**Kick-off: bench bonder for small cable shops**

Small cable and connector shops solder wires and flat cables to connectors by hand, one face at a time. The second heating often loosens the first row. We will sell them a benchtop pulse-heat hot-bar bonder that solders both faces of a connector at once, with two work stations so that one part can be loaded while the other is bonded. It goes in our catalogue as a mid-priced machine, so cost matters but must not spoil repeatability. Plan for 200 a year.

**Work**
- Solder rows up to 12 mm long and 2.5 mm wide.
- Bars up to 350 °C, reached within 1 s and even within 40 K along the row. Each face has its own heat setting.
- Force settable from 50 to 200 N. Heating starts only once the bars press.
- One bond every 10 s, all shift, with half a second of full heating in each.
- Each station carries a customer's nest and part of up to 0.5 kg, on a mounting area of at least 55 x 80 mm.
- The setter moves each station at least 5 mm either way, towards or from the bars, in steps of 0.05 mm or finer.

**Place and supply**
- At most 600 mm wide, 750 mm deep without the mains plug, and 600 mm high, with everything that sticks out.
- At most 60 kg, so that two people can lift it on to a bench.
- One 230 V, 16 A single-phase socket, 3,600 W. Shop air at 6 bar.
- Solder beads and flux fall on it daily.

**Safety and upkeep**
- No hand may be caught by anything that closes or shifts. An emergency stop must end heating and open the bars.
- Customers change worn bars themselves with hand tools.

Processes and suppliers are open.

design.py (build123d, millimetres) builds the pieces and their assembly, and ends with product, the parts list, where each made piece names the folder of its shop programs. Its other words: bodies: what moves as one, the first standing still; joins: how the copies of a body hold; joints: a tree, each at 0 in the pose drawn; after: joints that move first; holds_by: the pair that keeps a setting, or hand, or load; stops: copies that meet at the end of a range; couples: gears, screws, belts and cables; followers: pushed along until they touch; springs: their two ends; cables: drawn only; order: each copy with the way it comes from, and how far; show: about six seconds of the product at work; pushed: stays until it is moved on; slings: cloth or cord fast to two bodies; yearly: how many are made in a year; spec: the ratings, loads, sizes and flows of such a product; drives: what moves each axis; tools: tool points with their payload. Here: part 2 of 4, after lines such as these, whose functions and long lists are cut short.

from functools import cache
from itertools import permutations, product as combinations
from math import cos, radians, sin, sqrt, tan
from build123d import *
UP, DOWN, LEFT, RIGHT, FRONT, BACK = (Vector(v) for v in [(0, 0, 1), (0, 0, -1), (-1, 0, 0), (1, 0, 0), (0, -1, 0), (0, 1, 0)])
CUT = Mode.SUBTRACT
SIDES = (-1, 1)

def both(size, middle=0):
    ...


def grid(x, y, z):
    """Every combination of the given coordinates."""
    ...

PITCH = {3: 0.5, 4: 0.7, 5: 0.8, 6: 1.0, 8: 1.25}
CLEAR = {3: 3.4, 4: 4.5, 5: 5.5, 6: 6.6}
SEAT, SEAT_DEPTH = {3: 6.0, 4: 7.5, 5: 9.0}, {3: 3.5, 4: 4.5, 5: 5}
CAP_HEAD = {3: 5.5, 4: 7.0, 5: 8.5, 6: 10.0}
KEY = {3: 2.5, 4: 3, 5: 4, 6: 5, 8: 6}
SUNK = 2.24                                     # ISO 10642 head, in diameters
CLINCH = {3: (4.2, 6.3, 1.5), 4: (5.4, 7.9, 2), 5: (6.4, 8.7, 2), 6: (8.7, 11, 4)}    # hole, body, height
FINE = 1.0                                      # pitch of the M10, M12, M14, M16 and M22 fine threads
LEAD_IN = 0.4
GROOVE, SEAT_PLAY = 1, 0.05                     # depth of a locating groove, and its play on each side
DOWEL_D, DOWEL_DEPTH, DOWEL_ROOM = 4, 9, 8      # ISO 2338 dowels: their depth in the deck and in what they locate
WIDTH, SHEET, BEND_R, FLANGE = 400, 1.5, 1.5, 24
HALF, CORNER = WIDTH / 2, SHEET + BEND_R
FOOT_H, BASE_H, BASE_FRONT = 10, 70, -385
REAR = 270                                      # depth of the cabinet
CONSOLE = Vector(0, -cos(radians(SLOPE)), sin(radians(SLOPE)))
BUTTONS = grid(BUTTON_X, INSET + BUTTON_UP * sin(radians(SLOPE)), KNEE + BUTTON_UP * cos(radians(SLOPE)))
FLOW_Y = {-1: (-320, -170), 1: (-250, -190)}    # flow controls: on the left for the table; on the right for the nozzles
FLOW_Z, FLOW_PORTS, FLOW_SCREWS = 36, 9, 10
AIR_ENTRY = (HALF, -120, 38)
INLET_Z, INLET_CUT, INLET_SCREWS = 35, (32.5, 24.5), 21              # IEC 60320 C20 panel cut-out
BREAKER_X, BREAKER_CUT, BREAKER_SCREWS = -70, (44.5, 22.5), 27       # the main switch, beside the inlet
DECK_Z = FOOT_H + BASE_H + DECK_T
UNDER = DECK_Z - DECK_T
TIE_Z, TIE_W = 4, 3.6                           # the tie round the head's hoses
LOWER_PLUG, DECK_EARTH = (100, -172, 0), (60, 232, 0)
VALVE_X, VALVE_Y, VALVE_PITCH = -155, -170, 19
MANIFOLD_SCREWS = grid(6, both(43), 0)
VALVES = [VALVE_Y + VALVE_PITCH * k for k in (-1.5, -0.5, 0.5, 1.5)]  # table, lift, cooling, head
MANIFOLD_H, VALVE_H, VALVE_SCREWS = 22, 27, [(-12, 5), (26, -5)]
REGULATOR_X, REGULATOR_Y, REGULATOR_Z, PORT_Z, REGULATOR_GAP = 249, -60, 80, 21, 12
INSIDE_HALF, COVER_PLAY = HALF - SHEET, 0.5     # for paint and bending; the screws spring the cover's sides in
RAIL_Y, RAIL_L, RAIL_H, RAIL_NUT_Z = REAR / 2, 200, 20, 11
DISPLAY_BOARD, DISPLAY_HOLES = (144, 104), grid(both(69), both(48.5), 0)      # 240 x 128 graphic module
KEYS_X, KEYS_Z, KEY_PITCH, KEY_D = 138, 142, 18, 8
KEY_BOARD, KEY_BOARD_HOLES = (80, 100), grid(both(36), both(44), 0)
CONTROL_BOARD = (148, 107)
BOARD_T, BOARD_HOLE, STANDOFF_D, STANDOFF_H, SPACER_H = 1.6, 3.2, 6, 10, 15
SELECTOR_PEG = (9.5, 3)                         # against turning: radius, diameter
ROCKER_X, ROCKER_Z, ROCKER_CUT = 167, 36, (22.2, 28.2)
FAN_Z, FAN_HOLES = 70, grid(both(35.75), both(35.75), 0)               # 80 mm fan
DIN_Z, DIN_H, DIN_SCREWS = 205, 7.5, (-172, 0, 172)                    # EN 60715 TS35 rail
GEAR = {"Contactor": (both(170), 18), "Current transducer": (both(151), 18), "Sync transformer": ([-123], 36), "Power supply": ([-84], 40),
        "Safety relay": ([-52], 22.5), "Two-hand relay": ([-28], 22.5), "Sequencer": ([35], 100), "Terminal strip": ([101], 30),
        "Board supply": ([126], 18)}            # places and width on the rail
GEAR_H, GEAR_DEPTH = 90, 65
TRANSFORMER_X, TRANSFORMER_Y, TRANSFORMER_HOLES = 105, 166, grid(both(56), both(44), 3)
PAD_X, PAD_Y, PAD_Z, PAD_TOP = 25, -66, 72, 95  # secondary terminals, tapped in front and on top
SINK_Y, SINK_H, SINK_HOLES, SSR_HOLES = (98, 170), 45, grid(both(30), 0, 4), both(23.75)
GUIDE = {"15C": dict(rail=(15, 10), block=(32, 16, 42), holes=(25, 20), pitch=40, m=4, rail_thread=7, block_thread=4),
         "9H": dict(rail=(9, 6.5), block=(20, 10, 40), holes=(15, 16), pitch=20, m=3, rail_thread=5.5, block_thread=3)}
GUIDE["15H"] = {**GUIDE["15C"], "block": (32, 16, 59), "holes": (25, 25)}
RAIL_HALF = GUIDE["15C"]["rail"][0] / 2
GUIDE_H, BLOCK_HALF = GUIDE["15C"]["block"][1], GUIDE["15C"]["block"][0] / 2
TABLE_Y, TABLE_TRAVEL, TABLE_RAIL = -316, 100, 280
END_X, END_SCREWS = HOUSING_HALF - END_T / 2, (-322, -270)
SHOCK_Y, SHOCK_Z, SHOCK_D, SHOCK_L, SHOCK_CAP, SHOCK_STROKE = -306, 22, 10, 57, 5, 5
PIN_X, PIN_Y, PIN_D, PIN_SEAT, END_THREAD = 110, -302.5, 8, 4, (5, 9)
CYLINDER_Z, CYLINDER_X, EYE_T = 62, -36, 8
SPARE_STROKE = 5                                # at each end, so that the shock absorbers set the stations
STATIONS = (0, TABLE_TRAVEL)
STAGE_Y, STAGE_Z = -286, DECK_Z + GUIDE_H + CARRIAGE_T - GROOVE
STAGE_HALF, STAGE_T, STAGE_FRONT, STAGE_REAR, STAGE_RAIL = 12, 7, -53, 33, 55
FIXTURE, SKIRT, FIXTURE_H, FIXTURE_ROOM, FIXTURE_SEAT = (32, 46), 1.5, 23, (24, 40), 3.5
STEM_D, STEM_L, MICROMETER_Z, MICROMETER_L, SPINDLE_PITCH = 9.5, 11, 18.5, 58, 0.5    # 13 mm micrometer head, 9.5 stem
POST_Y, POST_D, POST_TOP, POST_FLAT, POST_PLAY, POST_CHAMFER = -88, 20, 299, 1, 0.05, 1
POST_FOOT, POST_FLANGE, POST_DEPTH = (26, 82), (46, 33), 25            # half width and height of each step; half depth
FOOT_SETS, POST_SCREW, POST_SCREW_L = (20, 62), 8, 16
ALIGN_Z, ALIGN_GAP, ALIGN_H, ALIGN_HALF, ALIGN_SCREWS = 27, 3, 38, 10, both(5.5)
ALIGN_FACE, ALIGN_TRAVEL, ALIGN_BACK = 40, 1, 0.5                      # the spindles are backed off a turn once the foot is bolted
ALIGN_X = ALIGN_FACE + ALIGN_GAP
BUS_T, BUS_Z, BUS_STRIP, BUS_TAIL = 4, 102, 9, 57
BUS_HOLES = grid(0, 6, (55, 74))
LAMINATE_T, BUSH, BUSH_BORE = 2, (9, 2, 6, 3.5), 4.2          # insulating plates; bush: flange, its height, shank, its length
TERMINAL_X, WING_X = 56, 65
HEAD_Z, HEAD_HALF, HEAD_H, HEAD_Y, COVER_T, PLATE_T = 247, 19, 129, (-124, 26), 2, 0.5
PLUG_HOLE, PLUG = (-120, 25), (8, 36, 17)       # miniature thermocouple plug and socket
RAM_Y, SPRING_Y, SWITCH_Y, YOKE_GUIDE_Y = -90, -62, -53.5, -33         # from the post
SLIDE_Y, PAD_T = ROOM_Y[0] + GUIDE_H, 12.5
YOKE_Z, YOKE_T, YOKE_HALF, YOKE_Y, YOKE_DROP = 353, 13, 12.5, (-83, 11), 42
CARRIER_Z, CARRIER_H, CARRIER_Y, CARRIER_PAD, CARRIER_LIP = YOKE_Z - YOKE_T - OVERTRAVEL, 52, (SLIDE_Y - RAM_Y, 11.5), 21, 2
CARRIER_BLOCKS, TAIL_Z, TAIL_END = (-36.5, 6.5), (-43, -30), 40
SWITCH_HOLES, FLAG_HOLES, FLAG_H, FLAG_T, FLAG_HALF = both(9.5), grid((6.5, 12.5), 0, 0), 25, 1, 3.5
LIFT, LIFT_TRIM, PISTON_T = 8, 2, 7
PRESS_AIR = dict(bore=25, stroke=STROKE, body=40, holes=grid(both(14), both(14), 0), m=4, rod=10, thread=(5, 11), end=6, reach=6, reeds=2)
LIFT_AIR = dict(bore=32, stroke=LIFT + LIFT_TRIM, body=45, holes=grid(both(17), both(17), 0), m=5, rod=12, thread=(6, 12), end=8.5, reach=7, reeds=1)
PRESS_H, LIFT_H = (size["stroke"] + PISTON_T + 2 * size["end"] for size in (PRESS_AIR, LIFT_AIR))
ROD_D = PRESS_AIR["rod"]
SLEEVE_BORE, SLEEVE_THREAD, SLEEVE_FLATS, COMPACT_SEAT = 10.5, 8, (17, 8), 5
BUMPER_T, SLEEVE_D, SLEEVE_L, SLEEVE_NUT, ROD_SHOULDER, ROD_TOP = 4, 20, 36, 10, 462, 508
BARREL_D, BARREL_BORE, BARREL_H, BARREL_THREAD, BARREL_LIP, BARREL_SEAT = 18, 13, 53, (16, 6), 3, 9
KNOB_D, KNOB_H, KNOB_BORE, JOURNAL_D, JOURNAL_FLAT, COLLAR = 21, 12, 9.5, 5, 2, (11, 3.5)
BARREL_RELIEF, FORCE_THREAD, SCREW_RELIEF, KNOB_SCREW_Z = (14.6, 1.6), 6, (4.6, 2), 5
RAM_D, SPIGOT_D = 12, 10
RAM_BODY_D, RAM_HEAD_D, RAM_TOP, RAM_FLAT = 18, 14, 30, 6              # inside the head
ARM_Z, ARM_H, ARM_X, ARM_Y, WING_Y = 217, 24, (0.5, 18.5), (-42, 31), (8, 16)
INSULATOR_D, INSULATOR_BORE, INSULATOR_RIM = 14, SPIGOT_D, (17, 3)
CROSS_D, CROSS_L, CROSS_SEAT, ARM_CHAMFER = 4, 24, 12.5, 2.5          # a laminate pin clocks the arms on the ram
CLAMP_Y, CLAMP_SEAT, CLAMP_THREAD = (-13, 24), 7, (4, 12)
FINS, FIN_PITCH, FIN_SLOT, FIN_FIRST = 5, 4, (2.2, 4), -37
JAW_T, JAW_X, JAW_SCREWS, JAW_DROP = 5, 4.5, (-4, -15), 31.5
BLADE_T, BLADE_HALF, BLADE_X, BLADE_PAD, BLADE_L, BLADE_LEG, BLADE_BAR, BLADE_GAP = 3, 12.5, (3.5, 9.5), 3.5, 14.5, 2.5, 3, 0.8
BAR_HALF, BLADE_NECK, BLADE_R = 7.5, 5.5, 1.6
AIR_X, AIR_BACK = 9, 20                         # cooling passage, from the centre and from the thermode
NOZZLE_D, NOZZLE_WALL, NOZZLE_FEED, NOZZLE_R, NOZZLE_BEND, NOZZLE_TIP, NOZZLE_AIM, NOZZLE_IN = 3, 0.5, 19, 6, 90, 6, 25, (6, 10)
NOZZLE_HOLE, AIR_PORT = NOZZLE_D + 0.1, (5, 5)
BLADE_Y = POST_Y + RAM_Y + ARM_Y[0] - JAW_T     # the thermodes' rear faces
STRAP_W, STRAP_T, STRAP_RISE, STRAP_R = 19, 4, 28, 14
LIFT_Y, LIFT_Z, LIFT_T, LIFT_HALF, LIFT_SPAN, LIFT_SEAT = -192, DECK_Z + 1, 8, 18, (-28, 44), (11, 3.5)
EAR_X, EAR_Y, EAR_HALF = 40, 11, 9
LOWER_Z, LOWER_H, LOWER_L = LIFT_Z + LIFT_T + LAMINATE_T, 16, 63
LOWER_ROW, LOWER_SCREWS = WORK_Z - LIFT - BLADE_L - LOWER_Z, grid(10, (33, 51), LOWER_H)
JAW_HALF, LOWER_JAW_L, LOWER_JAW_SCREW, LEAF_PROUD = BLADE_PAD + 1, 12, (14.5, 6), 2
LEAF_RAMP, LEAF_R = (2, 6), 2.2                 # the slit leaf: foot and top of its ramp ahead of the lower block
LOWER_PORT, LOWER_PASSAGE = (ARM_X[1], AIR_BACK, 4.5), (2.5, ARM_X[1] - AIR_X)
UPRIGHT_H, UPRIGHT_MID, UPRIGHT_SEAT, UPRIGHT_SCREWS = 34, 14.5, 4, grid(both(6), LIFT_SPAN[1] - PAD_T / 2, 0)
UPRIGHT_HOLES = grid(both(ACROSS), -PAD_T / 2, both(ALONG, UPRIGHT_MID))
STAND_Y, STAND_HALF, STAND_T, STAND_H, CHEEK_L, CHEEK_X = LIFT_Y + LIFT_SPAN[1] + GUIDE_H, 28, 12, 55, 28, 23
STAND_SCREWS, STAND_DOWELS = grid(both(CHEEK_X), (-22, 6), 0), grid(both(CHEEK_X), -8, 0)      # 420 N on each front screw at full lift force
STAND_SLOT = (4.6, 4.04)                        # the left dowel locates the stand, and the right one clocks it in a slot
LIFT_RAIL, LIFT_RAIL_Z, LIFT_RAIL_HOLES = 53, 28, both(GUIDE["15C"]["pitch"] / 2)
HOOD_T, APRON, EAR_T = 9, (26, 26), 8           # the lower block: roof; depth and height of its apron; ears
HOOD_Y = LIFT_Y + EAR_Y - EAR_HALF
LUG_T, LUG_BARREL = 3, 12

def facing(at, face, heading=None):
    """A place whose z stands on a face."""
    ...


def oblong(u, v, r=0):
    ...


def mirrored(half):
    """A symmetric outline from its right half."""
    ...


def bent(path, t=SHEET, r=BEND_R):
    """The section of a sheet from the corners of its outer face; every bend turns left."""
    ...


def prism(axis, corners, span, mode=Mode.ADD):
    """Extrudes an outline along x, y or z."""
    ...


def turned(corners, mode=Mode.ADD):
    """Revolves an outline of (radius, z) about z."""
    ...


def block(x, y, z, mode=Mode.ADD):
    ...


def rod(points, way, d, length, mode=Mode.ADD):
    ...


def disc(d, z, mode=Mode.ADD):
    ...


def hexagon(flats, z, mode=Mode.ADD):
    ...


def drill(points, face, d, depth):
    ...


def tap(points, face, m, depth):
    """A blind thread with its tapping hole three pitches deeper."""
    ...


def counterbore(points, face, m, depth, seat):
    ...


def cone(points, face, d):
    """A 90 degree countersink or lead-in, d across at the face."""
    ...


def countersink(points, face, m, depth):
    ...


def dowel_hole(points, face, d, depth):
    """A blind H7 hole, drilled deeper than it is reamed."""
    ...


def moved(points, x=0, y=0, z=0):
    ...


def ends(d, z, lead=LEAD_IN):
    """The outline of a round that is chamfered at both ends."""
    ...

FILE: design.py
def make_force_knob():
    """Its rim is knurled; with the greased thrust washer it takes 170 N mm at the top setting."""
    with BuildPart() as knob:
        turned([(JOURNAL_D / 2, 0), *ends(KNOB_D, (0, KNOB_H), 1), (0, KNOB_H), (0, KNOB_BORE), (JOURNAL_D / 2, KNOB_BORE)])
        drill([(0, KNOB_D / 2, KNOB_SCREW_Z)], BACK, 3, KNOB_D / 2)
    return knob.part


def make_stroke_sleeve():
    with BuildPart() as sleeve:
        turned([(SLEEVE_BORE / 2, 0), (SLEEVE_D / 2, 0), (SLEEVE_D / 2, SLEEVE_L - 1.5), (SLEEVE_D / 2 - 1.5, SLEEVE_L),
                (SLEEVE_THREAD / 2, SLEEVE_L), (SLEEVE_THREAD / 2, SLEEVE_L - SLEEVE_NUT), (SLEEVE_BORE / 2, SLEEVE_L - SLEEVE_NUT)])
        for side in SIDES:                          # for a spanner
            block(both(SLEEVE_D), (side * SLEEVE_FLATS[0] / 2, side * SLEEVE_D), (SLEEVE_L - SLEEVE_FLATS[1], SLEEVE_L), CUT)
    return sleeve.part


RAM_L = CARRIER_Z - CARRIER_H - ARM_Z - INSULATOR_RIM[1]
SPIGOT_L = ARM_H + INSULATOR_RIM[1] - 1
RAM_NECK = HEAD_Z - ARM_Z - INSULATOR_RIM[1] + 1      # what stands out of the raised head
RAM_FLAT_Z = both(6, RAM_L + CARRIER_H + CARRIER_BLOCKS[0])


def make_ram():
    low, high, top = SPIGOT_D / 2 - 0.01, RAM_HEAD_D / 2 - 0.01, RAM_L + RAM_TOP
    with BuildPart() as ram:
        turned([(0, -SPIGOT_L), (low - LEAD_IN, -SPIGOT_L), (low, LEAD_IN - SPIGOT_L), (low, 0), (RAM_D / 2, 0), (RAM_D / 2, RAM_NECK),
                (RAM_BODY_D / 2, RAM_NECK + (RAM_BODY_D - RAM_D) / 2), (RAM_BODY_D / 2, RAM_L), (high, RAM_L), (high, top - LEAD_IN),
                (high - LEAD_IN, top), (0, top)])
        block((-RAM_D, -RAM_FLAT), both(RAM_D), RAM_FLAT_Z, CUT)
        drill([(-RAM_D / 2, 0, -INSULATOR_RIM[1] - ARM_H / 2)], LEFT, CROSS_D, RAM_D)
    return ram.part


def make_ram_insulator():
    (rim, height), bore, r = INSULATOR_RIM, INSULATOR_BORE / 2, INSULATOR_D / 2
    with BuildPart() as sleeve:
        turned([(bore, -ARM_H), (r - LEAD_IN, -ARM_H), (r, LEAD_IN - ARM_H), (r, 0), (rim / 2, 0), (rim / 2, height), (bore + LEAD_IN, height),
                (bore, height - LEAD_IN)])
        drill([(-r, 0, -ARM_H / 2)], LEFT, CROSS_D, INSULATOR_D)
    return sleeve.part


def make_cross_pin():
    with BuildPart() as pin:
        turned([(0, -CROSS_L / 2), *ends(CROSS_D - 0.03, both(CROSS_L / 2)), (0, CROSS_L / 2)])
    return pin.part


def upper_arm(side):
    """One half of the finned clamp on the ram, with its terminal wing."""
    (inner, outer), (front, rear) = ARM_X, ARM_Y
    plan = [(inner, front), (outer - ARM_CHAMFER, front), (outer, front + ARM_CHAMFER), (outer, WING_Y[0], 10), (WING_X, WING_Y[0]),
            (WING_X, WING_Y[1]), (outer, WING_Y[1], 3.2), (outer, rear), (inner, rear)]
    prism("z", [(side * c[0], *c[1:]) for c in plan], (-ARM_H, 0))
    disc(INSULATOR_D, (-ARM_H, 0), CUT)
    dowel_hole([(0, 0, -ARM_H / 2)], LEFT * side, CROSS_D, CROSS_SEAT)
    for k in range(FINS):
        block((side * (outer - FIN_SLOT[1]), side * outer), both(FIN_SLOT[0] / 2, FIN_FIRST + k * FIN_PITCH), (-ARM_H, 0), CUT)
    tap(grid(side * JAW_X, front, JAW_SCREWS), FRONT, 3, 6)
    drill([(side * TERMINAL_X, WING_Y[0], -ARM_H / 2)], FRONT, CLEAR[6], WING_Y[1] - WING_Y[0])


def make_upper_right_arm():
    air = (AIR_X, ARM_Y[0] - JAW_T + AIR_BACK, 0)
    with BuildPart() as arm:
        upper_arm(1)
        tap(grid(ARM_X[0], CLAMP_Y, -ARM_H / 2), LEFT, *CLAMP_THREAD)
        tap([air], UP, *AIR_PORT)
        drill([air], UP, NOZZLE_HOLE, ARM_H)
    return arm.part


def make_upper_left_arm():
    seats = grid(-ARM_X[1], CLAMP_Y, -ARM_H / 2)
    with BuildPart() as arm:
        upper_arm(-1)
        drill(seats, LEFT, BUSH[2] + 0.1, ARM_X[1])
        drill(seats, LEFT, BUSH[0] + 0.5, CLAMP_SEAT)
    return arm.part


def make_jaw():
    inner, pad = ARM_X[0], JAW_HALF
    with BuildPart() as jaw:
        prism("y", [(inner, -pad), (BLADE_HALF, -pad), (BLADE_HALF, pad), (2 * JAW_X - inner, pad, 3.2), (2 * JAW_X - inner, JAW_DROP),
                    (inner, JAW_DROP)], both(JAW_T / 2))
        drill(grid(JAW_X, JAW_T / 2, [JAW_DROP + z for z in JAW_SCREWS]), BACK, CLEAR[3], JAW_T)
        drill(grid(BLADE_X, JAW_T / 2, 0), BACK, 3, JAW_T)
    return jaw.part


BLADE_HOLES = grid([side * x for side in SIDES for x in BLADE_X], -BLADE_T / 2, 0)


def make_thermode():
    """The current goes down one leg, along the bar and up the other: 6 milliohms, 900 K/s at 300 A. The legs are thinner than the bar,
    so that they heat its ends; how evenly in grade 5 has yet to be worked out. The heat and 200 N on a 5 mm joint give 110 MPa.
    It is levelled in the play of its holes: the upper one's screws are eased, the bars pressed together, and the screws tightened."""
    # milled, not eroded, so that the window has round corners
    window = BAR_HALF - BLADE_LEG
    with BuildPart() as blade:
        prism("y", mirrored([(BAR_HALF, -BLADE_L), (BAR_HALF, -BLADE_NECK, BLADE_R), (BLADE_HALF, -BLADE_PAD), (BLADE_HALF, BLADE_PAD),
                             (BLADE_GAP, BLADE_PAD), (BLADE_GAP, -BLADE_PAD), (window, -BLADE_PAD, BLADE_R), (window, BLADE_BAR - BLADE_L, BLADE_R)]),
              both(BLADE_T / 2))
        drill(BLADE_HOLES, FRONT, 3.2, BLADE_T)
    return blade.part


NOZZLE_KNEE = NOZZLE_R * (cos(radians(NOZZLE_BEND)) - 1), -NOZZLE_FEED - NOZZLE_R * sin(radians(NOZZLE_BEND))


def make_nozzle():
    """Soft tube, which the setter aims by hand; it blows level on to the bar's rear face."""
    with BuildPart() as nozzle:
        with BuildLine(Plane.YZ) as path:
            Line((0, 0), (0, -NOZZLE_FEED))
            CenterArc((-NOZZLE_R, -NOZZLE_FEED), NOZZLE_R, 0, -NOZZLE_BEND)
            PolarLine(NOZZLE_KNEE, NOZZLE_TIP, -90 - NOZZLE_BEND)
        with BuildSketch():
            Circle(NOZZLE_D / 2)
            Circle(NOZZLE_D / 2 - NOZZLE_WALL, mode=CUT)
        sweep(path=path.wire())
    return nozzle.part


# Lower lift

ARM_BOLTS = [(side * x, y + BLADE_Y - LIFT_Y, 0) for side in SIDES for x, y, _ in LOWER_SCREWS]


def make_lift_plate():
    (front, rear), ear = LIFT_SPAN, both(EAR_HALF - 1, EAR_Y)
    with BuildPart() as plate:
        prism("z", mirrored([(LIFT_HALF, front), (LIFT_HALF, ear[0], 5.5), (EAR_X + 7, ear[0]), (EAR_X + 7, ear[1]), (LIFT_HALF, ear[1], 5.5),
                             (LIFT_HALF, rear)]), (0, LIFT_T))
        drill([(0, 0, LIFT_T)], UP, CLEAR[LIFT_AIR["thread"][0]], LIFT_T)
        drill([(0, 0, LIFT_T)], UP, *LIFT_SEAT)
        countersink(UPRIGHT_SCREWS, DOWN, 4, LIFT_T)
        drill(ARM_BOLTS, DOWN, 4, LIFT_T)
    return plate.part


def make_lift_upright():
    with BuildPart() as upright:
        block(both(LIFT_HALF), (-PAD_T / 2, PAD_T / 2 + GROOVE), (0, UPRIGHT_H))
        block(both(BLOCK_HALF + SEAT_PLAY), (PAD_T / 2, PAD_T / 2 + GROOVE), (0, UPRIGHT_H), CUT)
        counterbore(UPRIGHT_HOLES, FRONT, 3, PAD_T, UPRIGHT_SEAT)
        tap([(x, 0, 0) for x, _, _ in UPRIGHT_SCREWS], DOWN, 4, 9)
    return upright.part


def make_lift_insulator():
    with BuildPart() as plate:
        block(both(LIFT_HALF + 1), (LIFT_SPAN[0], LIFT_SPAN[1] - PAD_T - 1), (0, LAMINATE_T))
        drill(ARM_BOLTS, DOWN, CLEAR[4], LAMINATE_T)
    return plate.part


def lower_arm(side):
    """One conductor of the lower thermode, with a seat for its jaw and a terminal wing."""
    (inner, outer), wing = ARM_X, LOWER_L - (WING_Y[1] - WING_Y[0])
    plan = [(inner, 0), (outer, 0), (outer, wing, 5.5), (WING_X, wing), (WING_X, LOWER_L), (inner, LOWER_L)]
    seats = [(side * x, y, z) for x, y, z in LOWER_SCREWS]
    prism("z", [(side * c[0], *c[1:]) for c in plan], (0, LOWER_H))
    block((side * inner, side * outer), (0, LOWER_JAW_L), (LOWER_ROW - JAW_HALF, LOWER_H), CUT)
    tap([(side * LOWER_JAW_SCREW[0], LOWER_JAW_SCREW[1], LOWER_ROW - JAW_HALF)], UP, 4, 9)
    drill(seats, UP, BUSH[2] + 0.1, LOWER_H)
    drill(seats, UP, BUSH[0] + 0.5, CLAMP_SEAT)
    drill([(side * TERMINAL_X, LOWER_L, LOWER_H / 2)], BACK, 6, LOWER_L - wing)


def make_lower_right_arm():
    with BuildPart() as arm:
        lower_arm(1)
        tap([LOWER_PORT], RIGHT, *AIR_PORT)
        drill([LOWER_PORT], RIGHT, *LOWER_PASSAGE)
        drill([(AIR_X, AIR_BACK, LOWER_H)], UP, NOZZLE_HOLE, LOWER_H - 3)
    return arm.part


def make_lower_left_arm():
    with BuildPart() as arm:
        lower_arm(-1)
    return arm.part


def make_lower_jaw():
    """The lower thermode comes out upward on its two jaws."""
    with BuildPart() as jaw:
        block(ARM_X, (0, LOWER_JAW_L), both(JAW_HALF))
        tap(grid(BLADE_X, 0, 0), FRONT, 3, 6)
        drill([(*LOWER_JAW_SCREW, JAW_HALF)], UP, CLEAR[4], 2 * JAW_HALF)
    return jaw.part


def make_slit_insulator():
    """Fills the slit between the lower arms: proud of them in the open, so that no solder bead bridges it, and flush under the lower block."""
    step, low, high = LOWER_JAW_L + LEAF_PROUD, LOWER_H + LEAF_PROUD, LOWER_ROW + JAW_HALF + 1
    foot, top = (HOOD_Y - BLADE_Y - ahead for ahead in LEAF_RAMP)
    with BuildPart() as leaf:
        prism("x", [(-BLADE_T, 0), (LOWER_L, 0), (LOWER_L, LOWER_H), (foot, LOWER_H, LEAF_R), (top, low), (step, low, LEAF_R), (step, high),
                    (-BLADE_T, high)], both(ARM_X[0]))
    return leaf.part


def make_lift_stand():
    """A channel: its cheeks reach forward under the lower block, whose stops take the lift's whole force."""
    with BuildPart() as stand:
        block(both(STAND_HALF), (-CHEEK_L, STAND_T), (0, STAND_H))
        block(both(LIFT_HALF + 1), (-CHEEK_L, -GROOVE), (0, STAND_H), CUT)
        block(both(RAIL_HALF + SEAT_PLAY), (-GROOVE, 0), (0, STAND_H), CUT)
        counterbore(grid(0, STAND_T, [LIFT_RAIL_Z + z for z in LIFT_RAIL_HOLES]), BACK, 4, STAND_T, SEAT_DEPTH[4])
        tap(STAND_SCREWS, DOWN, 4, 11)
        tap(moved(STAND_SCREWS, z=STAND_H), UP, 4, 11)
        dowel_hole(STAND_DOWELS[:1], DOWN, DOWEL_D, DOWEL_ROOM)
        with BuildSketch():
            with Locations(STAND_DOWELS[1]):
                SlotOverall(*STAND_SLOT)
        extrude(amount=DOWEL_ROOM, mode=CUT)
        cone(STAND_DOWELS[1:], DOWN, STAND_SLOT[0] + 2 * LEAD_IN)
    return stand.part


HOOD_SCREWS = moved(STAND_SCREWS, y=STAND_Y - HOOD_Y, z=HOOD_T)
EAR_TOP = HOOD_T - APRON[1] + EAR_T


def make_lower_block():
    low = HOOD_T - APRON[1]
    with BuildPart() as hood:
        block(both(STAND_HALF), (0, STAND_Y + STAND_T - HOOD_Y), (0, HOOD_T))
        block(both(STAND_HALF), (0, APRON[0]), (low, 0))
        prism("z", mirrored([(EAR_X + EAR_HALF, 0), (EAR_X + EAR_HALF, 2 * EAR_HALF), (STAND_HALF, 2 * EAR_HALF, 5.5), (STAND_HALF, APRON[0])]),
              (low, EAR_TOP))
        drill(grid(both(EAR_X), EAR_HALF, EAR_TOP), UP, SHOCK_D, EAR_T)    # M10 x 1
        counterbore(HOOD_SCREWS, UP, 4, HOOD_T, SEAT_DEPTH[4])
    return hood.part


# Boards

def bare_board(size, holes):
    with BuildPart() as board:
        block(both(size[0] / 2), both(size[1] / 2), (0, BOARD_T))
        drill(holes, DOWN, BOARD_HOLE, BOARD_T)
    return board.part


def make_key_board():
    return bare_board(KEY_BOARD, KEY_BOARD_HOLES)


def make_control_board():
    return bare_board(CONTROL_BOARD, DISPLAY_HOLES)


# Standard parts

@cache
def standard(name):
    """A screw, nut or washer from its designation."""
    kind, size = name.split()
    m, _, rest = size.lstrip("M").partition("x")
    m, length = int(m), float(rest or 0)
    shank = [(0, -length), (m * 0.39, -length), (m / 2, m * 0.11 - length)]
    with BuildPart() as part:
        if kind == "ISO4762":
            r = CAP_HEAD[m] / 2
            turned([*shank, (m / 2, 0), (r, 0), (r, 0.9 * m), (r - 0.1 * m, m), (0, m)])
            hexagon(KEY[m], (0.45 * m, m), CUT)
        elif kind == "ISO7380":
            r, h = {3: (2.85, 1.65), 4: (3.8, 2.2), 6: (5.25, 3.3)}[m]
            turned([*shank, (m / 2, 0), (r, 0), (r, 0.15 * h), (0.8 * r, 0.65 * h), (0.45 * r, h), (0, h)])
            hexagon(KEY[m - 1] if m > 3 else 2, (0.4 * h, h), CUT)
        elif kind == "ISO7045":
            r, h = {3: (2.8, 2.4), 4: (4, 3.1)}[m]
            turned([*shank, (m / 2, 0), (r, 0), (r, 0.45 * h), (0.6 * r, h), (0, h)])
            for size in [(0.4, r / 2), (r / 2, 0.4)]:
                block(both(size[0]), both(size[1]), (0.4 * h, h), CUT)
        elif kind == "ISO10642":
            turned([*shank, (m / 2, (1 - SUNK) * m / 2), (SUNK * m / 2, 0), (0, 0)])
            hexagon(KEY[m - 1], (-0.44 * m, 0), CUT)
        elif kind == "ISO4026":
            turned([*shank, (m / 2, 0), (0, 0)])
            hexagon(m / 2, (-m / 2, 0), CUT)
        elif kind in ("ISO4032", "ISO4035"):
            flats, full, thin = {4: (7, 3.2, 2.2), 5: (8, 4.7, 2.7), 6: (10, 5.2, 3.2), 8: (13, 6.8, 4)}[m]
            hexagon(flats, (0, full if kind == "ISO4032" else thin))
            disc(m, (0, full), CUT)
        elif kind == "ISO7089":
            turned(oblong((3.2, 6), (0, 1.6)))
        elif kind == "ISO2338":
            turned([(0, 0), *ends(m, (0, length), 0.1 * m), (0, length)])
        elif kind == "STUD":
            disc(m, (0, length))
        elif kind == "CLINCH":
            hole, body, h = CLINCH[m]
            turned([(m / 2, -0.9), (hole / 2, -0.9), (hole / 2, 0), (body / 2, 0), (body / 2, h), (m / 2, h)])
    return part.part


# Screws on the table, head and lift go in with medium thread-locking compound.
STANDARD = {
    "Deck nut": "CLINCH M5", "Foot nut": "CLINCH M6", "Base nut": "CLINCH M3", "Cover nut": "CLINCH M4", "Earth stud": "STUD M4x12",
    "Earth nut": "ISO4032 M4",
    "Earth screw": "ISO7045 M4x8", "Hatch nut": "CLINCH M4", "Hatch screw": "ISO7045 M4x6",
    "Deck screw": "ISO10642 M5x20", "Manifold screw": "ISO4762 M4x30", "Cover rail screw": "ISO4762 M5x25", "Cover screw": "ISO7045 M4x8",
    "Panel screw": "ISO4762 M4x8",
    "Flow control screw": "ISO7045 M3x25", "Inlet screw": "ISO7045 M3x8", "Breaker screw": "ISO7045 M3x8",
    "Rail dowel": "ISO2338 4x12", "Stand dowel": "ISO2338 4x16", "Foot dowel": "ISO2338 6x16",
    "Valve screw": "ISO4762 M3x35", "Regulator screw": "ISO4762 M5x25",
    "Table rail screw": "ISO4762 M4x20", "End block screw": "ISO4762 M4x20", "Housing front screw": "ISO7380 M3x8",
    "Housing lid screw": "ISO7380 M3x6",
    "Carriage screw": "ISO4762 M3x12", "Pin screw": "ISO4762 M5x12", "Eye screw": "ISO4762 M5x16", "Eye nut": "ISO4035 M5",
    "Cylinder bracket screw": "ISO4762 M4x10",
    "Stage screw": "ISO4762 M4x10", "Stage rail screw": "ISO4762 M3x8", "Fixture screw": "ISO4762 M3x5", "Spring guide screw": "ISO4762 M3x20",
    "Limit screw": "ISO4762 M3x12", "Lock screw": "ISO4762 M3x10", "Bracket screw": "ISO4762 M3x12", "Stem screw": "ISO4026 M4x6",
    "Foot bolt": "ISO4762 M6x45", "Foot washer": "ISO7089 M6", "Post screw": "ISO4026 M8x16", "Align post screw": "ISO4762 M4x20",
    "Bus screw": "ISO4762 M4x16",
    "Head rail screw": "ISO4762 M4x8", "Yoke rail screw": "ISO7380 M4x8", "Yoke screw": "ISO4762 M3x18", "Carrier screw": "ISO4762 M3x25",
    "Carrier pad screw": "ISO4762 M3x16", "Plunger screw": "ISO4762 M5x20", "Rod screw": "ISO4762 M5x40",
    "Press cylinder screw": "ISO4762 M4x45", "Sleeve nut": "ISO4032 M8", "Switch screw": "ISO4762 M3x8", "Flag screw": "ISO4762 M3x6",
    "Knob screw": "ISO4026 M3x8", "Ram screw": "ISO4026 M6x12", "Head cover screw": "ISO7380 M3x8", "Plug screw": "ISO7380 M3x16",
    "Clamp screw": "ISO4762 M4x25", "Jaw screw": "ISO4762 M3x10", "Thermode screw": "ISO4762 M3x8", "Wing bolt": "ISO7380 M6x20",
    "Bus bolt": "ISO4762 M6x20", "Strap nut": "ISO4032 M6",
    "Lift rail screw": "ISO4762 M4x12", "Upright screw": "ISO4762 M3x12", "Lift plate screw": "ISO10642 M4x16", "Lift rod screw": "ISO7380 M6x25",
    "Lift cylinder screw": "ISO4762 M5x35", "Lower jaw screw": "ISO4762 M4x16",
    "Lower arm screw": "ISO4762 M4x20", "Stand screw": "ISO4762 M4x25", "Lower block screw": "ISO4762 M4x12", "Lug bolt": "ISO4762 M6x10",
    "Transformer bolt": "ISO4762 M6x12", "Heat sink screw": "ISO4762 M4x12", "Thyristor screw": "ISO4762 M4x12", "Board screw": "ISO7045 M3x6",
    "Fan screw": "ISO7045 M4x40", "Fan nut": "ISO4032 M4", "Mounting rail screw": "ISO7045 M4x8", "Mounting rail nut": "ISO4032 M4"}


def thread(male, d, start, end, pitch=None):
    return {"male": male, "d": d, "pitch": pitch or PITCH.get(d, FINE), "from": list(start), "to": list(end)}


def tapped(points, face, m, depth, pitch=None):
    return [thread(False, m, p, Vector(p) - face * depth, pitch) for p in points]


def on_axis(male, d, z, pitch=None):
    return [thread(male, d, (0, 0, z[0]), (0, 0, z[1]), pitch)]


def lathe_shape(corners):
    with BuildPart() as part:
        turned(corners)
    return part.part


def make_ring_nut(d, flats, height):
    with BuildPart() as nut:
        hexagon(flats, (0, height))
        disc(d, (0, height), CUT)
    return nut.part


def make_locating_screw():
    r = POST_SCREW / 2
    with BuildPart() as screw:
        turned([(0, -POST_SCREW_L), (1, -POST_SCREW_L), (r, r - 1 - POST_SCREW_L), (r, 0), (0, 0)])
        hexagon(r, (-r, 0), CUT)
    return screw.part


# Bought guides and measuring heads

def rail_section(size, play=0):
    w, h = GUIDE[size]["rail"]
    w = w / 2 + play
    return mirrored([(w, 0), (w, 0.55 * h), (w - 0.15 * h, 0.7 * h), (w, 0.85 * h), (w, h + play)])


def make_guide_rail(size, length, holes):
    with BuildPart() as rail:
        prism("x", rail_section(size), both(length / 2))
        drill(grid(holes, 0, 0), DOWN, GUIDE[size]["m"], GUIDE[size]["rail_thread"])
    return rail.part


def block_holes(size):
    across, along = GUIDE[size]["holes"]
    return grid(both(along / 2), both(across / 2), GUIDE[size]["block"][1])


@cache
def make_guide_block(size):
    w, h, length = GUIDE[size]["block"]
    with BuildPart() as runner:
        block(both(length / 2), both(w / 2), (h / 4, h))
        prism("x", rail_section(size, 0.03), both(length), CUT)
        drill(block_holes(size), UP, 3, GUIDE[size]["block_thread"])
    return runner.part


def make_micrometer_body():
    r = STEM_D / 2 - 0.01
    return lathe_shape([(2.5, 0), (2.5, -35), (5.25, -35), (5.25, -STEM_L), (r, -STEM_L), (r, 0)])


def make_micrometer_thimble():
    with BuildPart() as thimble:
        turned([(0, 0), (0, -MICROMETER_L), (5, -MICROMETER_L), (6.5, 1.5 - MICROMETER_L), (6.5, -46), (6.2, -45.5), (6.2, -31), (5.6, -26),
                (5.3, -26), (5.3, -49), (2.5, -49), (2.5, 0)])
        with Locations((0, 0, -52)), PolarLocations(6.7, 24):         # knurl
            Cylinder(0.45, 14, mode=CUT)
    return thimble.part


def make_shock_body():
    end, r = SHOCK_CAP - SHOCK_L, SHOCK_D / 2
    return lathe_shape([(0, end), (r, end), (r, 0), (1.55, 0), (1.55, -8), (3, -8), (3, -12 - SHOCK_STROKE), (0, -12 - SHOCK_STROKE)])


def make_shock_plunger():
    return lathe_shape([(0, -12), (2.95, -12), (2.95, -8), (1.5, -8), (1.5, SHOCK_STROKE), (0, SHOCK_STROKE)])


def make_shock_cap():
    return lathe_shape([(0, -SHOCK_L), (4.2, -SHOCK_L), (5, 0.8 - SHOCK_L), (5, SHOCK_CAP - SHOCK_L), (0, SHOCK_CAP - SHOCK_L)])


# Bought pneumatics

TABLE_STROKE, PISTON = TABLE_TRAVEL + 2 * SPARE_STROKE, -23 - SPARE_STROKE
TUBE_L, TUBE_PORTS, REEDS, ROD_TIP = TABLE_STROKE + 44, (-9, -TABLE_STROKE - 36), (PISTON, PISTON - TABLE_TRAVEL), 129


def make_table_cylinder():
    with BuildPart() as cylinder:
        turned([(0, -TUBE_L), (9, -TUBE_L), (9, 0), (5, 0), (5, 8), (2.55, 8), (2.55, -18), (8, -18), (8, -28 - TABLE_STROKE),
                (0, -28 - TABLE_STROKE)])
        rod(grid(8, 0, TUBE_PORTS), RIGHT, 8, 12)
        for z in REEDS:
            turned(oblong((8.5, 9.5), both(3, z)))
            block((8.5, 16), both(4), both(8, z))
    return cylinder.part


def make_table_rod():
    return lathe_shape([(0, PISTON - 5), (7.95, PISTON - 5), (7.95, PISTON + 5), (2.5, PISTON + 5), (2.5, ROD_TIP), (0, ROD_TIP)])


EYE_L = 27


def make_rod_eye():
    with BuildPart() as eye:
        disc(16, both(3))
        disc(8, both(EYE_T / 2))
        rod([(-6, 0, 0)], LEFT, 7.6, EYE_L - 6)
        disc(5.1, both(EYE_T), CUT)
        drill([(-EYE_L, 0, 0)], LEFT, 5, 14)
    return eye.part


def compact_ports(size, height):
    return grid(size["body"] / 2, 0, (size["end"], height - size["end"]))


PRESS_PORTS, LIFT_PORTS = compact_ports(PRESS_AIR, PRESS_H), compact_ports(LIFT_AIR, LIFT_H)
REED_X = 5


def compact_reeds(size, height):
    """The outer faces of the reed switches in the rear grooves: rod in, rod out."""
    home, y = height - size["end"] - PISTON_T / 2, size["body"] / 2 + 1.5
    return [(-REED_X, y, home), (REED_X, y, home - size["stroke"])][:size["reeds"]]


def make_compact_cylinder(size, height, through_rod):
    half, end = size["body"] / 2, size["end"]
    with BuildPart() as body:
        prism("z", oblong(both(half), both(half), 3), (0, height))
        for x in both(REED_X):                      # sensor grooves
            for side in SIDES:
                block(both(1.5, x), (side * (half - 3), side * half), (0, height), CUT)
        for x, y, z in compact_reeds(size, height):
            block(both(1.5, x), (half - 3, y), both(8, z))
        disc(size["bore"], (end, height - end), CUT)
        disc(size["rod"] + 0.1, (0, height if through_rod else end), CUT)
        counterbore(moved(size["holes"], z=height), UP, size["m"], height, COMPACT_SEAT)
        drill(compact_ports(size, height), RIGHT, *AIR_PORT)
        drill(compact_ports(size, height), RIGHT, 2, half - size["bore"] / 2 + 1)
    return body.part


def piston_rod(size, height):
    """Retracted; the rod's end stands `reach` out of the mounting face."""
    top, reach = height - size["end"], size["reach"]
    disc(size["bore"] - 0.1, (top - PISTON_T, top))
    disc(size["rod"], (-reach, top))
    drill([(0, 0, -reach)], DOWN, *size["thread"])


PRESS_Z = HEAD_Z + HEAD_H
PRESS_SPACER, LIFT_SPACER = PRESS_Z - PRESS_AIR["reach"] - YOKE_Z, LIFT_Z - UNDER - LIFT_AIR["reach"]

def make_press_rod():
    with BuildPart() as ram:
        disc(ROD_D, (0, ROD_SHOULDER - PRESS_Z))
        disc(SLEEVE_THREAD, (0, ROD_TOP - PRESS_Z))
        piston_rod(PRESS_AIR, PRESS_H)
    return ram.part


def make_lift_rod():
    with BuildPart() as ram:
        piston_rod(LIFT_AIR, LIFT_H)
    return ram.part


def make_thread_cap():
    return lathe_shape([(3.85, -14), (5.3, -14), (5.3, 4, 2), (0, 4), (0, 0), (3.85, 0)])


ELBOW_Z, ELBOW_L, NEEDLE_IN = 9, 20, 4


def make_elbow(throttled):
    with BuildPart() as elbow:
        disc(5, (-4, 0))
        hexagon(8, (0, 3))
        disc(11, (3, 15))
        rod([(0, 0, ELBOW_Z)], RIGHT, 7, 10)
        rod([(8, 0, ELBOW_Z)], RIGHT, 11, ELBOW_L - 8)
        disc(2, (-4, ELBOW_Z + 1), CUT)
        drill([(ELBOW_L, 0, ELBOW_Z)], RIGHT, 2, ELBOW_L)
        if throttled:
            drill([(0, 0, 15)], UP, 3, NEEDLE_IN + 1)
    return elbow.part


def make_needle(d):
    """A throttle's needle with its lock nut and knurled head."""
    with BuildPart() as needle:
        hexagon(d + 0.5, (0, 2.5))
        disc(3, (-NEEDLE_IN, 6))
        disc(d, (5, 9))
    return needle.part


FITTING_L = 16


def make_straight_fitting():
    with BuildPart() as fitting:
        disc(5, (-4, 0))
        hexagon(8, (0, 6))
        disc(8, (6, FITTING_L))
        disc(2, (-4, FITTING_L), CUT)
    return fitting.part


FLOW_T, FLOW_STUB = 20, 8


def make_flow_control():
    with BuildPart() as valve:
        prism("z", oblong(both(16), both(14), 5), (0, FLOW_T))
        rod([(0, 0, 13)], BACK, 12, 18)
        drill([(0, 18, 13)], BACK, 3, NEEDLE_IN + 1)
        rod(grid(both(FLOW_PORTS), 0, 0), DOWN, 9, FLOW_STUB)
        drill(grid(0, both(FLOW_SCREWS), FLOW_T), UP, CLEAR[3], FLOW_T)
    return valve.part


MANIFOLD_X, SUPPLY_PORT = (-18, 30), (42, -35, -11)
MANIFOLD_TAPS = [(x, y + v - VALVE_Y, -MANIFOLD_H) for v in VALVES for x, y in VALVE_SCREWS]


def make_manifold():
    with BuildPart() as manifold:
        block(MANIFOLD_X, both(48), (-MANIFOLD_H, 0))
        rod([SUPPLY_PORT], LEFT, 14, SUPPLY_PORT[0] - MANIFOLD_X[1])
        rod(grid((-8, 20), 48, -MANIFOLD_H / 2), BACK, 11, 16)        # silencers
        drill(MANIFOLD_SCREWS, UP, CLEAR[4], MANIFOLD_H)
        drill(MANIFOLD_TAPS, DOWN, 3, 9.5)
    return manifold.part


OUTLETS, OUTLET_DROP, COIL_END = [(0, -4.5), (14, 4.5)], 7, 80


def make_valve():
    with BuildPart() as valve:
        block((-20, 35), both(9), (-VALVE_H, 0))
        prism("y", oblong((35, COIL_END), (-VALVE_H + 1, 0), 3), both(8))
        for x, y in OUTLETS:
            rod([(x, y, -VALVE_H)], DOWN, 8, OUTLET_DROP + 4)
            rod([(x, y, -VALVE_H - OUTLET_DROP)], RIGHT, 7, 7)
        drill([(x, y, 0) for x, y in VALVE_SCREWS], UP, CLEAR[3], VALVE_H)
    return valve.part


BODY_HALF, GAUGE_BOSS = 20, 24


def make_regulator():
    with BuildPart() as regulator:
        prism("z", oblong(both(BODY_HALF), both(BODY_HALF), 6), (0, 38))
        disc(26, (38, 41))
        turned([(0, 0), (0, -38), (14, -38, 3), (14.5, -12), (15, -12), (15, 0)])
        rod([(0, 0, PORT_Z)], RIGHT, 18, GAUGE_BOSS)
        drill([(GAUGE_BOSS, 0, PORT_Z)], RIGHT, 10, 9)                # Rc 1/8
        for side in SIDES:                                            # Rc 1/4
            drill([(0, side * BODY_HALF, PORT_Z)], BACK * side, 13, 11)
    return regulator.part


def make_regulator_ring():
    return lathe_shape(oblong((15, 17.5), (-7, 0)))


def make_gauge():
    return lathe_shape([(0, -7), (5, -7), (5, 0), (7, 0), (7, 5), (21, 5, 4), (21, 28), (19, 28), (19, 26), (0, 26)])


SLIDE_VALVE_L, HOSE_FITTING_L, COLLET_L = 52, 14, 4


def make_slide_valve():
    with BuildPart() as core:
        turned([(4, -9), (6.5, -9), (6.5, 0), (8, 0), (8, SLIDE_VALVE_L), (6.5, SLIDE_VALVE_L), (6.5, SLIDE_VALVE_L - 11), (4, SLIDE_VALVE_L - 11)])
        for z in [(0, 6), (44, SLIDE_VALVE_L)]:
            hexagon(19, z)
        disc(8, (-9, SLIDE_VALVE_L), CUT)
        disc(13, (SLIDE_VALVE_L - 11, SLIDE_VALVE_L), CUT)
    return core.part


def make_valve_sleeve():
    return lathe_shape([(8, 6), (12.5, 6), (13.5, 7), (13.5, 17), (12.5, 18), (12.5, 27), (13.5, 28), (13.5, 38), (12, 40), (8, 40)])


def make_hose_fitting():
    with BuildPart() as fitting:
        disc(13, (-9, 0))
        hexagon(14, (0, 7))
        disc(13, (7, HOSE_FITTING_L))
        disc(6, (-9, HOSE_FITTING_L), CUT)
    return fitting.part


def make_hose_collet():
    return lathe_shape(oblong((4, 6.5), (HOSE_FITTING_L, HOSE_FITTING_L + COLLET_L)))


UNION = (-20, 9)


def make_bulkhead_union():
    with BuildPart() as union:
        disc(14, UNION)
        hexagon(17, (0, 4))
        disc(6, UNION, CUT)
    return union.part


def make_grommet(hole, bore, wall):
    r, end = hole / 2, -wall - 2
    return lathe_shape([(bore / 2, end), (r - 0.5, end), (r + 0.8, end + 1.5), (r + 0.8, -wall), (r, -wall), (r, 0), (r + 1.5, 0), (r + 1.5, 1.5, 1),
                        (bore / 2, 1.5)])


def make_ring(bore, d, height):
    return lathe_shape(oblong((bore / 2, d / 2), (0, height)))


def make_cable_tie():
    with BuildPart() as tie:
        turned(oblong((4.9, 5.9), (0, TIE_W)))
        block((5.4, 10.5), both(2.5), both(2.5, TIE_W / 2))
    return tie.part


# Bought electrics

def make_foot():
    return lathe_shape([(0, -FOOT_H), (13, -FOOT_H), (15, 0), (3, 0), (3, 8), (0, 8)])


BUTTON_PRESS, CONTACTS_L = 3, 46


def make_button_bezel():
    return lathe_shape([(0, -16), (11, -16), (11, 0), (14.5, 0), (14.5, 11, 1.5), (12, 11), (12, 4), (4.05, 4), (4.05, -6), (6, -6),
                        (6, -9 - BUTTON_PRESS), (0, -9 - BUTTON_PRESS)])


def button_stem(top):
    return [(0, -9), (5.9, -9), (5.9, -6), (4, -6), (4, top)]


def make_button_cap():
    return lathe_shape([*button_stem(7.5), (11.8, 7.5), (11.8, 11.5, 1), (0, 11.5)])


def make_mushroom():
    with BuildPart() as mushroom:
        turned([*button_stem(7.5), (11.8, 7.5), (11.8, 17), (20, 17), (20, 26, 2.5), (12, 28.5), (0, 29)])
        with PolarLocations(20.8, 24):              # flutes for the twist release
            Cylinder(1.5, 60, mode=CUT)
    return mushroom.part


def make_contact_block():
    with BuildPart() as contacts:
        disc(28, (-9, -SHEET))
        block(both(15), both(13), (-CONTACTS_L, -9))
        disc(22, (-17, 0), CUT)
    return contacts.part


ROCKER_DEPTH = 24


def make_rocker_frame():
    x, y = (v / 2 - 0.1 for v in ROCKER_CUT)
    with BuildPart() as frame:
        block(both(12.5), both(15.5), (0, 2))
        block(both(x), both(y - 3), (-ROCKER_DEPTH, 0))
        for side in SIDES:                          # snap arms
            prism("x", [(side * v, z) for v, z in [(y - 3, -16), (y, -16), (y, -6), (y + 0.6, -2), (y + 0.6, -SHEET), (y, -SHEET), (y, -0.3),
                                                   (y - 1, -0.3), (y - 1, -14), (y - 3, -14)]], both(4))
        block(both(8.5), both(10), (-3, 2), CUT)
    return frame.part


def make_rocker():
    with BuildPart() as rocker:
        prism("x", [(-10, -3), (10, -3), (10, 3), (0, 3.5), (-10, 7)], both(8.5))
    return rocker.part


SELECTOR_L = 42


def make_selector():
    back = -SHEET - SELECTOR_L
    with BuildPart() as switch:
        turned([(0, back), (22, back), (22, -SHEET), (5, -SHEET), (5, 7), (3.05, 7), (3.05, -10), (8, -10), (8, -14), (0, -14)])
        rod([(0, SELECTOR_PEG[0], -SHEET)], UP, SELECTOR_PEG[1], SHEET)
    return switch.part


def make_selector_shaft():
    with BuildPart() as shaft:
        turned([(0, -13.95), (7.95, -13.95), (7.95, -10.05), (3, -10.05), (3, 17), (0, 17)])
        block(both(3), (1.5, 3), (9, 17), CUT)
    return shaft.part


def make_selector_knob():
    with BuildPart() as knob:
        turned([(8, 1), (13.5, 1), (13.5, 10, 2), (0, 10), (0, 8), (8, 8)])
        prism("z", [(-4.5, -22, 2), (4.5, -22, 2), (4.5, 0), (3, 13, 1.5), (-3, 13, 1.5), (-4.5, 0)], (8, 21))
        disc(5.92, (8, 17), CUT)
        block(both(3), (1.5, 3), (9, 17))
    return knob.part


SOCKET_Z_SPAN = (-12, 28)


def make_sensor_socket():
    (back, front) = SOCKET_Z_SPAN
    return lathe_shape([(0, back), (6, back), (6, 0), (7.5, 0), (7.5, 2), (6, 2), (6, 4), (7.5, 4), (7.5, 12), (6, 12), (6, 22), (4, front),
                        (0, front)])


def make_thermocouple_plug():
    t, length, w = PLUG
    with BuildPart() as plug:
        prism("z", oblong((-6, length - 6), both(w / 2), 2.5), (0, t))
        block(both(0.3, length / 2 - 6), both(w), (t - 0.5, t), CUT)
        disc(3.2, (0, t), CUT)
        drill(grid((length / 2 - 1, length - 11), 0, t), UP, 3.5, 0.8)     # the shell's screws
    return plug.part


def make_optical_switch():
    with BuildPart() as switch:
        block(both(12.5), both(3.25), (-2.5, 0))
        block(both(6.5), both(3.25), (-10, -2.5))
        block(both(1.7), both(4), (-10, -2.5), CUT)
        drill(grid(SWITCH_HOLES, 0, 0), UP, 3.2, 2.5)
    return switch.part


STRAP_SPAN = -POST_DEPTH - RAM_Y - WING_Y[1]
STRAP_DROP = ARM_Z - ARM_H / 2 - DECK_Z - BUS_Z


def make_strap():
    with BuildPart() as strap:
        prism("x", bent([(STRAP_SPAN, -STRAP_DROP - BUS_STRIP), (STRAP_SPAN, STRAP_RISE), (0, STRAP_RISE), (0, -10)], STRAP_T, STRAP_R),
              both(STRAP_W / 2))
        drill([(0, 0, 0)], FRONT, CLEAR[6], STRAP_T)
        drill([(0, STRAP_SPAN, -STRAP_DROP)], BACK, CLEAR[6], STRAP_T)
    return strap.part


LUG_L, ANGLE_LUG = 32, (14, 25)


def make_straight_lug():
    with BuildPart() as lug:
        prism("z", [(-8, -8, 5), (12, -8), (12, 8), (-8, 8, 5)], (0, LUG_T))
        rod([(10, 0, LUG_BARREL / 2 + 0.1)], RIGHT, LUG_BARREL, LUG_L - 10)
        disc(CLEAR[6], (0, LUG_T), CUT)
    return lug.part


def make_angle_lug():
    with BuildPart() as lug:
        prism("z", oblong((-8, ANGLE_LUG[0] + 8), both(8), 5), (0, LUG_T))
        rod([(ANGLE_LUG[0], 0, 0)], UP, LUG_BARREL, ANGLE_LUG[1])
        disc(CLEAR[6], (0, LUG_T), CUT)
    return lug.part


PADS, PAD_TOPS = grid(both(PAD_X), PAD_Y, PAD_Z), grid(both(PAD_X), PAD_Y + 8, PAD_TOP)
CORE_H, TAPS, SCREEN = 115, (0, -20, 121), (0, 0, 121)


def make_transformer():
    with BuildPart() as transformer:
        block(both(66.5), both(52), (0, 3))
        block(both(66.5), both(32), (3, CORE_H))
        prism("z", oblong(both(44), both(56), 14), (26, 92))
        for x, y, z in PADS:
            block(both(10, x), (y, -50), (z - 9, PAD_TOP))
        block(both(30), (TAPS[1], 0), (CORE_H, CORE_H + 12))
        drill(TRANSFORMER_HOLES, UP, CLEAR[6], 3)
        drill(PADS, FRONT, 6, 11)
        drill(PAD_TOPS, UP, 6, 11)
    return transformer.part


def make_heat_sink():
    with BuildPart() as sink:
        block(both(35), both(32), (0, SINK_HOLES[0][2]))
        block(both(24), both(32), (0, SINK_H))
        for k in range(4):
            for side in SIDES:
                block((side * 5, side * 24), both(32), (7 + 8 * k, 12.5 + 8 * k), CUT)
        drill(SINK_HOLES, UP, CLEAR[4], SINK_HOLES[0][2])
        drill(grid(0, SSR_HOLES, SINK_H), UP, 4, 10)
    return sink.part


SSR_H, SSR_FOOT = 23, 4


def make_thyristor_module():
    with BuildPart() as module:
        block(both(22.5), both(29), (0, SSR_H))
        for side in SIDES:
            block(both(5), (side * 18.5, side * 29), (SSR_FOOT, SSR_H), CUT)
        drill(grid(0, SSR_HOLES, SSR_FOOT), UP, CLEAR[4], SSR_FOOT)
    return module.part


def make_mounting_rail():
    with BuildPart() as rail:
        prism("x", mirrored([(13.5, 0), (13.5, DIN_H - 1), (17.5, DIN_H - 1), (17.5, DIN_H), (12.5, DIN_H), (12.5, 1)]), both(182))
        drill(grid(DIN_SCREWS, 0, 1), UP, CLEAR[4], 1)
    return rail.part


def make_rail_gear(name):
    """A module with two spring catches for the mounting rail."""
    half, h = GEAR[name][1] / 2, GEAR_H / 2
    with BuildPart() as gear:
        prism("x", mirrored([(h, 0), (h, GEAR_DEPTH - 12), (22.5, GEAR_DEPTH - 12), (22.5, GEAR_DEPTH)]), both(half))
        for side in SIDES:
            block(both(half), (side * 16, side * 21), (0, 14), CUT)
            prism("x", [(side * y, z) for y, z in [(17.55, 14), (17.55, -1), (16.95, -1), (16.95, -1.4), (17.8, -4), (19, -4), (19, 14)]],
                  both(min(half, 12)))
    return gear.part


FAN_T, FILTER_T = 25, 8


def make_fan():
    with BuildPart() as fan:
        prism("z", oblong(both(40), both(40), 4), (0, FAN_T))
        turned(oblong((16, 38), (0, FAN_T)), CUT)
        for k in range(7):                          # blades and struts
            with Locations(Rot(0, 0, k * 360 / 7) * Pos(27, 0, FAN_T / 2) * Rot(40, 0, 0)):
                Box(24, 1.2, 20)
        drill(FAN_HOLES, DOWN, CLEAR[4], FAN_T)
    return fan.part


def make_fan_filter():
    with BuildPart() as guard:
        prism("z", oblong(both(42), both(42), 5), (0, FILTER_T))
        for r in (6, 14, 22, 30):
            turned(oblong((r, r + 6), (0, FILTER_T)), CUT)
        block(both(40), both(1.5), (0, FILTER_T))
        block(both(1.5), both(40), (0, FILTER_T))
        drill(FAN_HOLES, DOWN, CLEAR[4], FILTER_T)
    return guard.part


INLET_DEPTH, STUD_L, STUD_FLANGE = 24, 12, 1


def make_mains_inlet():
    x, y = (v / 2 - 0.25 for v in INLET_CUT)
    with BuildPart() as inlet:
        prism("z", oblong(both(26), both(15), 5), (0, 3))
        prism("z", oblong(both(x), both(y), 2), (-INLET_DEPTH, 0))
        prism("z", oblong(both(14.5), both(10.5), 3), (-17, 3), CUT)
        for u, v in [(-6.5, -4), (6.5, -4), (0, 4)]:
            block(both(2.5, u), both(1, v), (-17, -3))
        drill(grid(both(INLET_SCREWS), 0, 3), UP, CLEAR[3], 3)
    return inlet.part


BREAKER_DEPTH = 32


def make_breaker():
    x, y = (v / 2 - 0.25 for v in BREAKER_CUT)
    with BuildPart() as breaker:
        prism("z", oblong(both(BREAKER_SCREWS + 5), both(14), 3), (0, 3))
        prism("z", oblong(both(x), both(y), 2), (-BREAKER_DEPTH, 0))
        prism("y", [(-14, 3), (14, 3), (14, 4.5), (0, 5), (-14, 9)], both(8.5))        # its rocker
        drill(grid(both(BREAKER_SCREWS), 0, 3), UP, CLEAR[3], 3)
    return breaker.part


def make_standoff():
    return lathe_shape([(0, SHEET), (STANDOFF_D / 2, SHEET), (STANDOFF_D / 2, STANDOFF_H), (1.5, STANDOFF_H), (1.5, STANDOFF_H - 6),
                        (0, STANDOFF_H - 6)])


def make_weld_stud():
    return lathe_shape([(0, SHEET), (2.75, SHEET), (2.75, SHEET + STUD_FLANGE), (2, SHEET + STUD_FLANGE), (2, STUD_L), (0, STUD_L)])


def make_spacer():
    with BuildPart() as spacer:
        hexagon(5, (0, SPACER_H))
        disc(3, (-6, 0))
        disc(3, (SPACER_H - 6, SPACER_H), CUT)
    return spacer.part


def make_display():
    with BuildPart() as display:
        block(*[both(v / 2) for v in DISPLAY_BOARD], (0, BOARD_T))
        block(both(66), both(39), (SHEET - STANDOFF_H, 0))
        drill(DISPLAY_HOLES, DOWN, BOARD_HOLE, BOARD_T)
    return display.part


def make_key():
    with BuildPart() as key:
        block(both(3), both(3), (0, 3.5))
        disc(3.5, (3.5, 6))
        turned([(0, 6), (KEY_D / 2, 6), (KEY_D / 2, STANDOFF_H + 3, 1), (0, STANDOFF_H + 3)])
    return key.part


# Where the groups stand

BASE, DECK = Pos(0, 0, FOOT_H), Pos(0, 0, DECK_Z)
CONSOLE_AT = BASE * Pos(0, BASE_FRONT, 0)
BUTTON_AT = [CONSOLE_AT * facing(p, CONSOLE) for p in BUTTONS]
FLOW_AT = [BASE * facing((side * HALF, y, FLOW_Z), RIGHT * side, BACK * side) for side in SIDES for y in FLOW_Y[side]]
INLET_AT, BREAKER_AT = (BASE * facing((x, REAR, INLET_Z), BACK) for x in (0, BREAKER_X))
UNION_AT = BASE * facing(AIR_ENTRY, RIGHT)
REAR_PANEL = Pos(0, REAR, DECK_Z) * Rot(0, 0, 180)
COVER_RAILS = [Pos(INSIDE_HALF, RAIL_Y, DECK_Z), Pos(-INSIDE_HALF, RAIL_Y, DECK_Z) * Rot(0, 0, 180)]
REGULATOR = Pos(REGULATOR_X, REGULATOR_Y, REGULATOR_Z)
SLIDE_VALVE = REGULATOR * facing((0, -BODY_HALF, PORT_Z), FRONT)
HOSE_FITTINGS = [SLIDE_VALVE * Pos(0, 0, SLIDE_VALVE_L), REGULATOR * facing((0, BODY_HALF, PORT_Z), BACK)]
MANIFOLD = Pos(VALVE_X, VALVE_Y, UNDER)
VALVE_AT = [Pos(VALVE_X, y, UNDER - MANIFOLD_H) for y in VALVES]

TABLE = Pos(0, TABLE_Y, DECK_Z)
CARRIAGE = TABLE * Pos(0, 0, GUIDE_H)
END_BLOCKS = [TABLE * Pos(x, 0, 0) for x in both(END_X)]
TABLE_CYLINDER = facing((CYLINDER_X, PIN_Y, CYLINDER_Z), RIGHT)
STAGES = [Pos(x, STAGE_Y, STAGE_Z) for x in STATIONS]
STAGE_GUIDES = [s * facing((0, 0, STAGE_T), UP, BACK) for s in STAGES]
STAGE_BRACKETS = [s * Pos(0, STAGE_FRONT, 0) for s in STAGES]

POST = Pos(0, POST_Y, DECK_Z)
ALIGN_POSTS = [POST * Rot(0, 0, turn) * Pos(ALIGN_X, 0, 0) for turn in (180, 0)]
MICROMETERS = [b * facing((0, 0, MICROMETER_Z), BACK) for b in STAGE_BRACKETS] + [p * facing((0, 0, ALIGN_Z), LEFT) for p in ALIGN_POSTS]
SPINDLE_OUT = [-FIXTURE[1] - STAGE_FRONT] * 2 + [ALIGN_GAP - ALIGN_BACK] * 2
BUS_X = POST_FOOT[0] + LAMINATE_T
BUS_SEATS = [POST * facing(p, RIGHT * side) for side in SIDES for p in moved(BUS_HOLES, side * (BUS_X + BUS_T))]
BUS_TERMINALS = [POST * facing((x, BUS_T - POST_DEPTH, BUS_Z), BACK, DOWN) for x in both(TERMINAL_X)]

HEAD, YOKE, PRESS = (Pos(0, POST_Y, z) for z in (HEAD_Z, YOKE_Z, PRESS_Z))
CARRIER, ARMS = (Pos(0, POST_Y + RAM_Y, z) for z in (CARRIER_Z, ARM_Z))
BARREL = YOKE * Pos(0, SPRING_Y, 0)
KNOB = BARREL * Pos(0, 0, BARREL_H + 0.1)
FLAG = CARRIER * Pos(0, SWITCH_Y - RAM_Y, TAIL_Z[1])
SWITCH = YOKE * Pos(0, SWITCH_Y, -YOKE_T)
UPPER_ELBOW = ARMS * facing((AIR_X, ARM_Y[0] - JAW_T + AIR_BACK, 0), UP, Vector(1, 1, 0))
JAWS = [ARMS * Pos(0, ARM_Y[0] - JAW_T / 2, -JAW_DROP) * Rot(0, 0, turn) for turn in (180, 0)]
THERMODES = [Pos(0, BLADE_Y - BLADE_T / 2, ARM_Z - JAW_DROP), Pos(0, BLADE_Y - BLADE_T / 2, LOWER_Z + LOWER_ROW) * Rot(0, 180, 0)]
CLAMP_SEATS = [ARMS * facing(p, LEFT) for p in grid(CLAMP_SEAT - ARM_X[1], CLAMP_Y, -ARM_H / 2)]
STRAPS = [ARMS * Pos(x, WING_Y[1], -ARM_H / 2) for x in both(TERMINAL_X)]
PLUGS = [HEAD * facing((-HEAD_HALF - COVER_T, *PLUG_HOLE), LEFT, BACK), DECK * facing(LOWER_PLUG, UP, FRONT)]

LIFT_AT, LOWER = Pos(0, LIFT_Y, LIFT_Z), Pos(0, BLADE_Y, LOWER_Z)
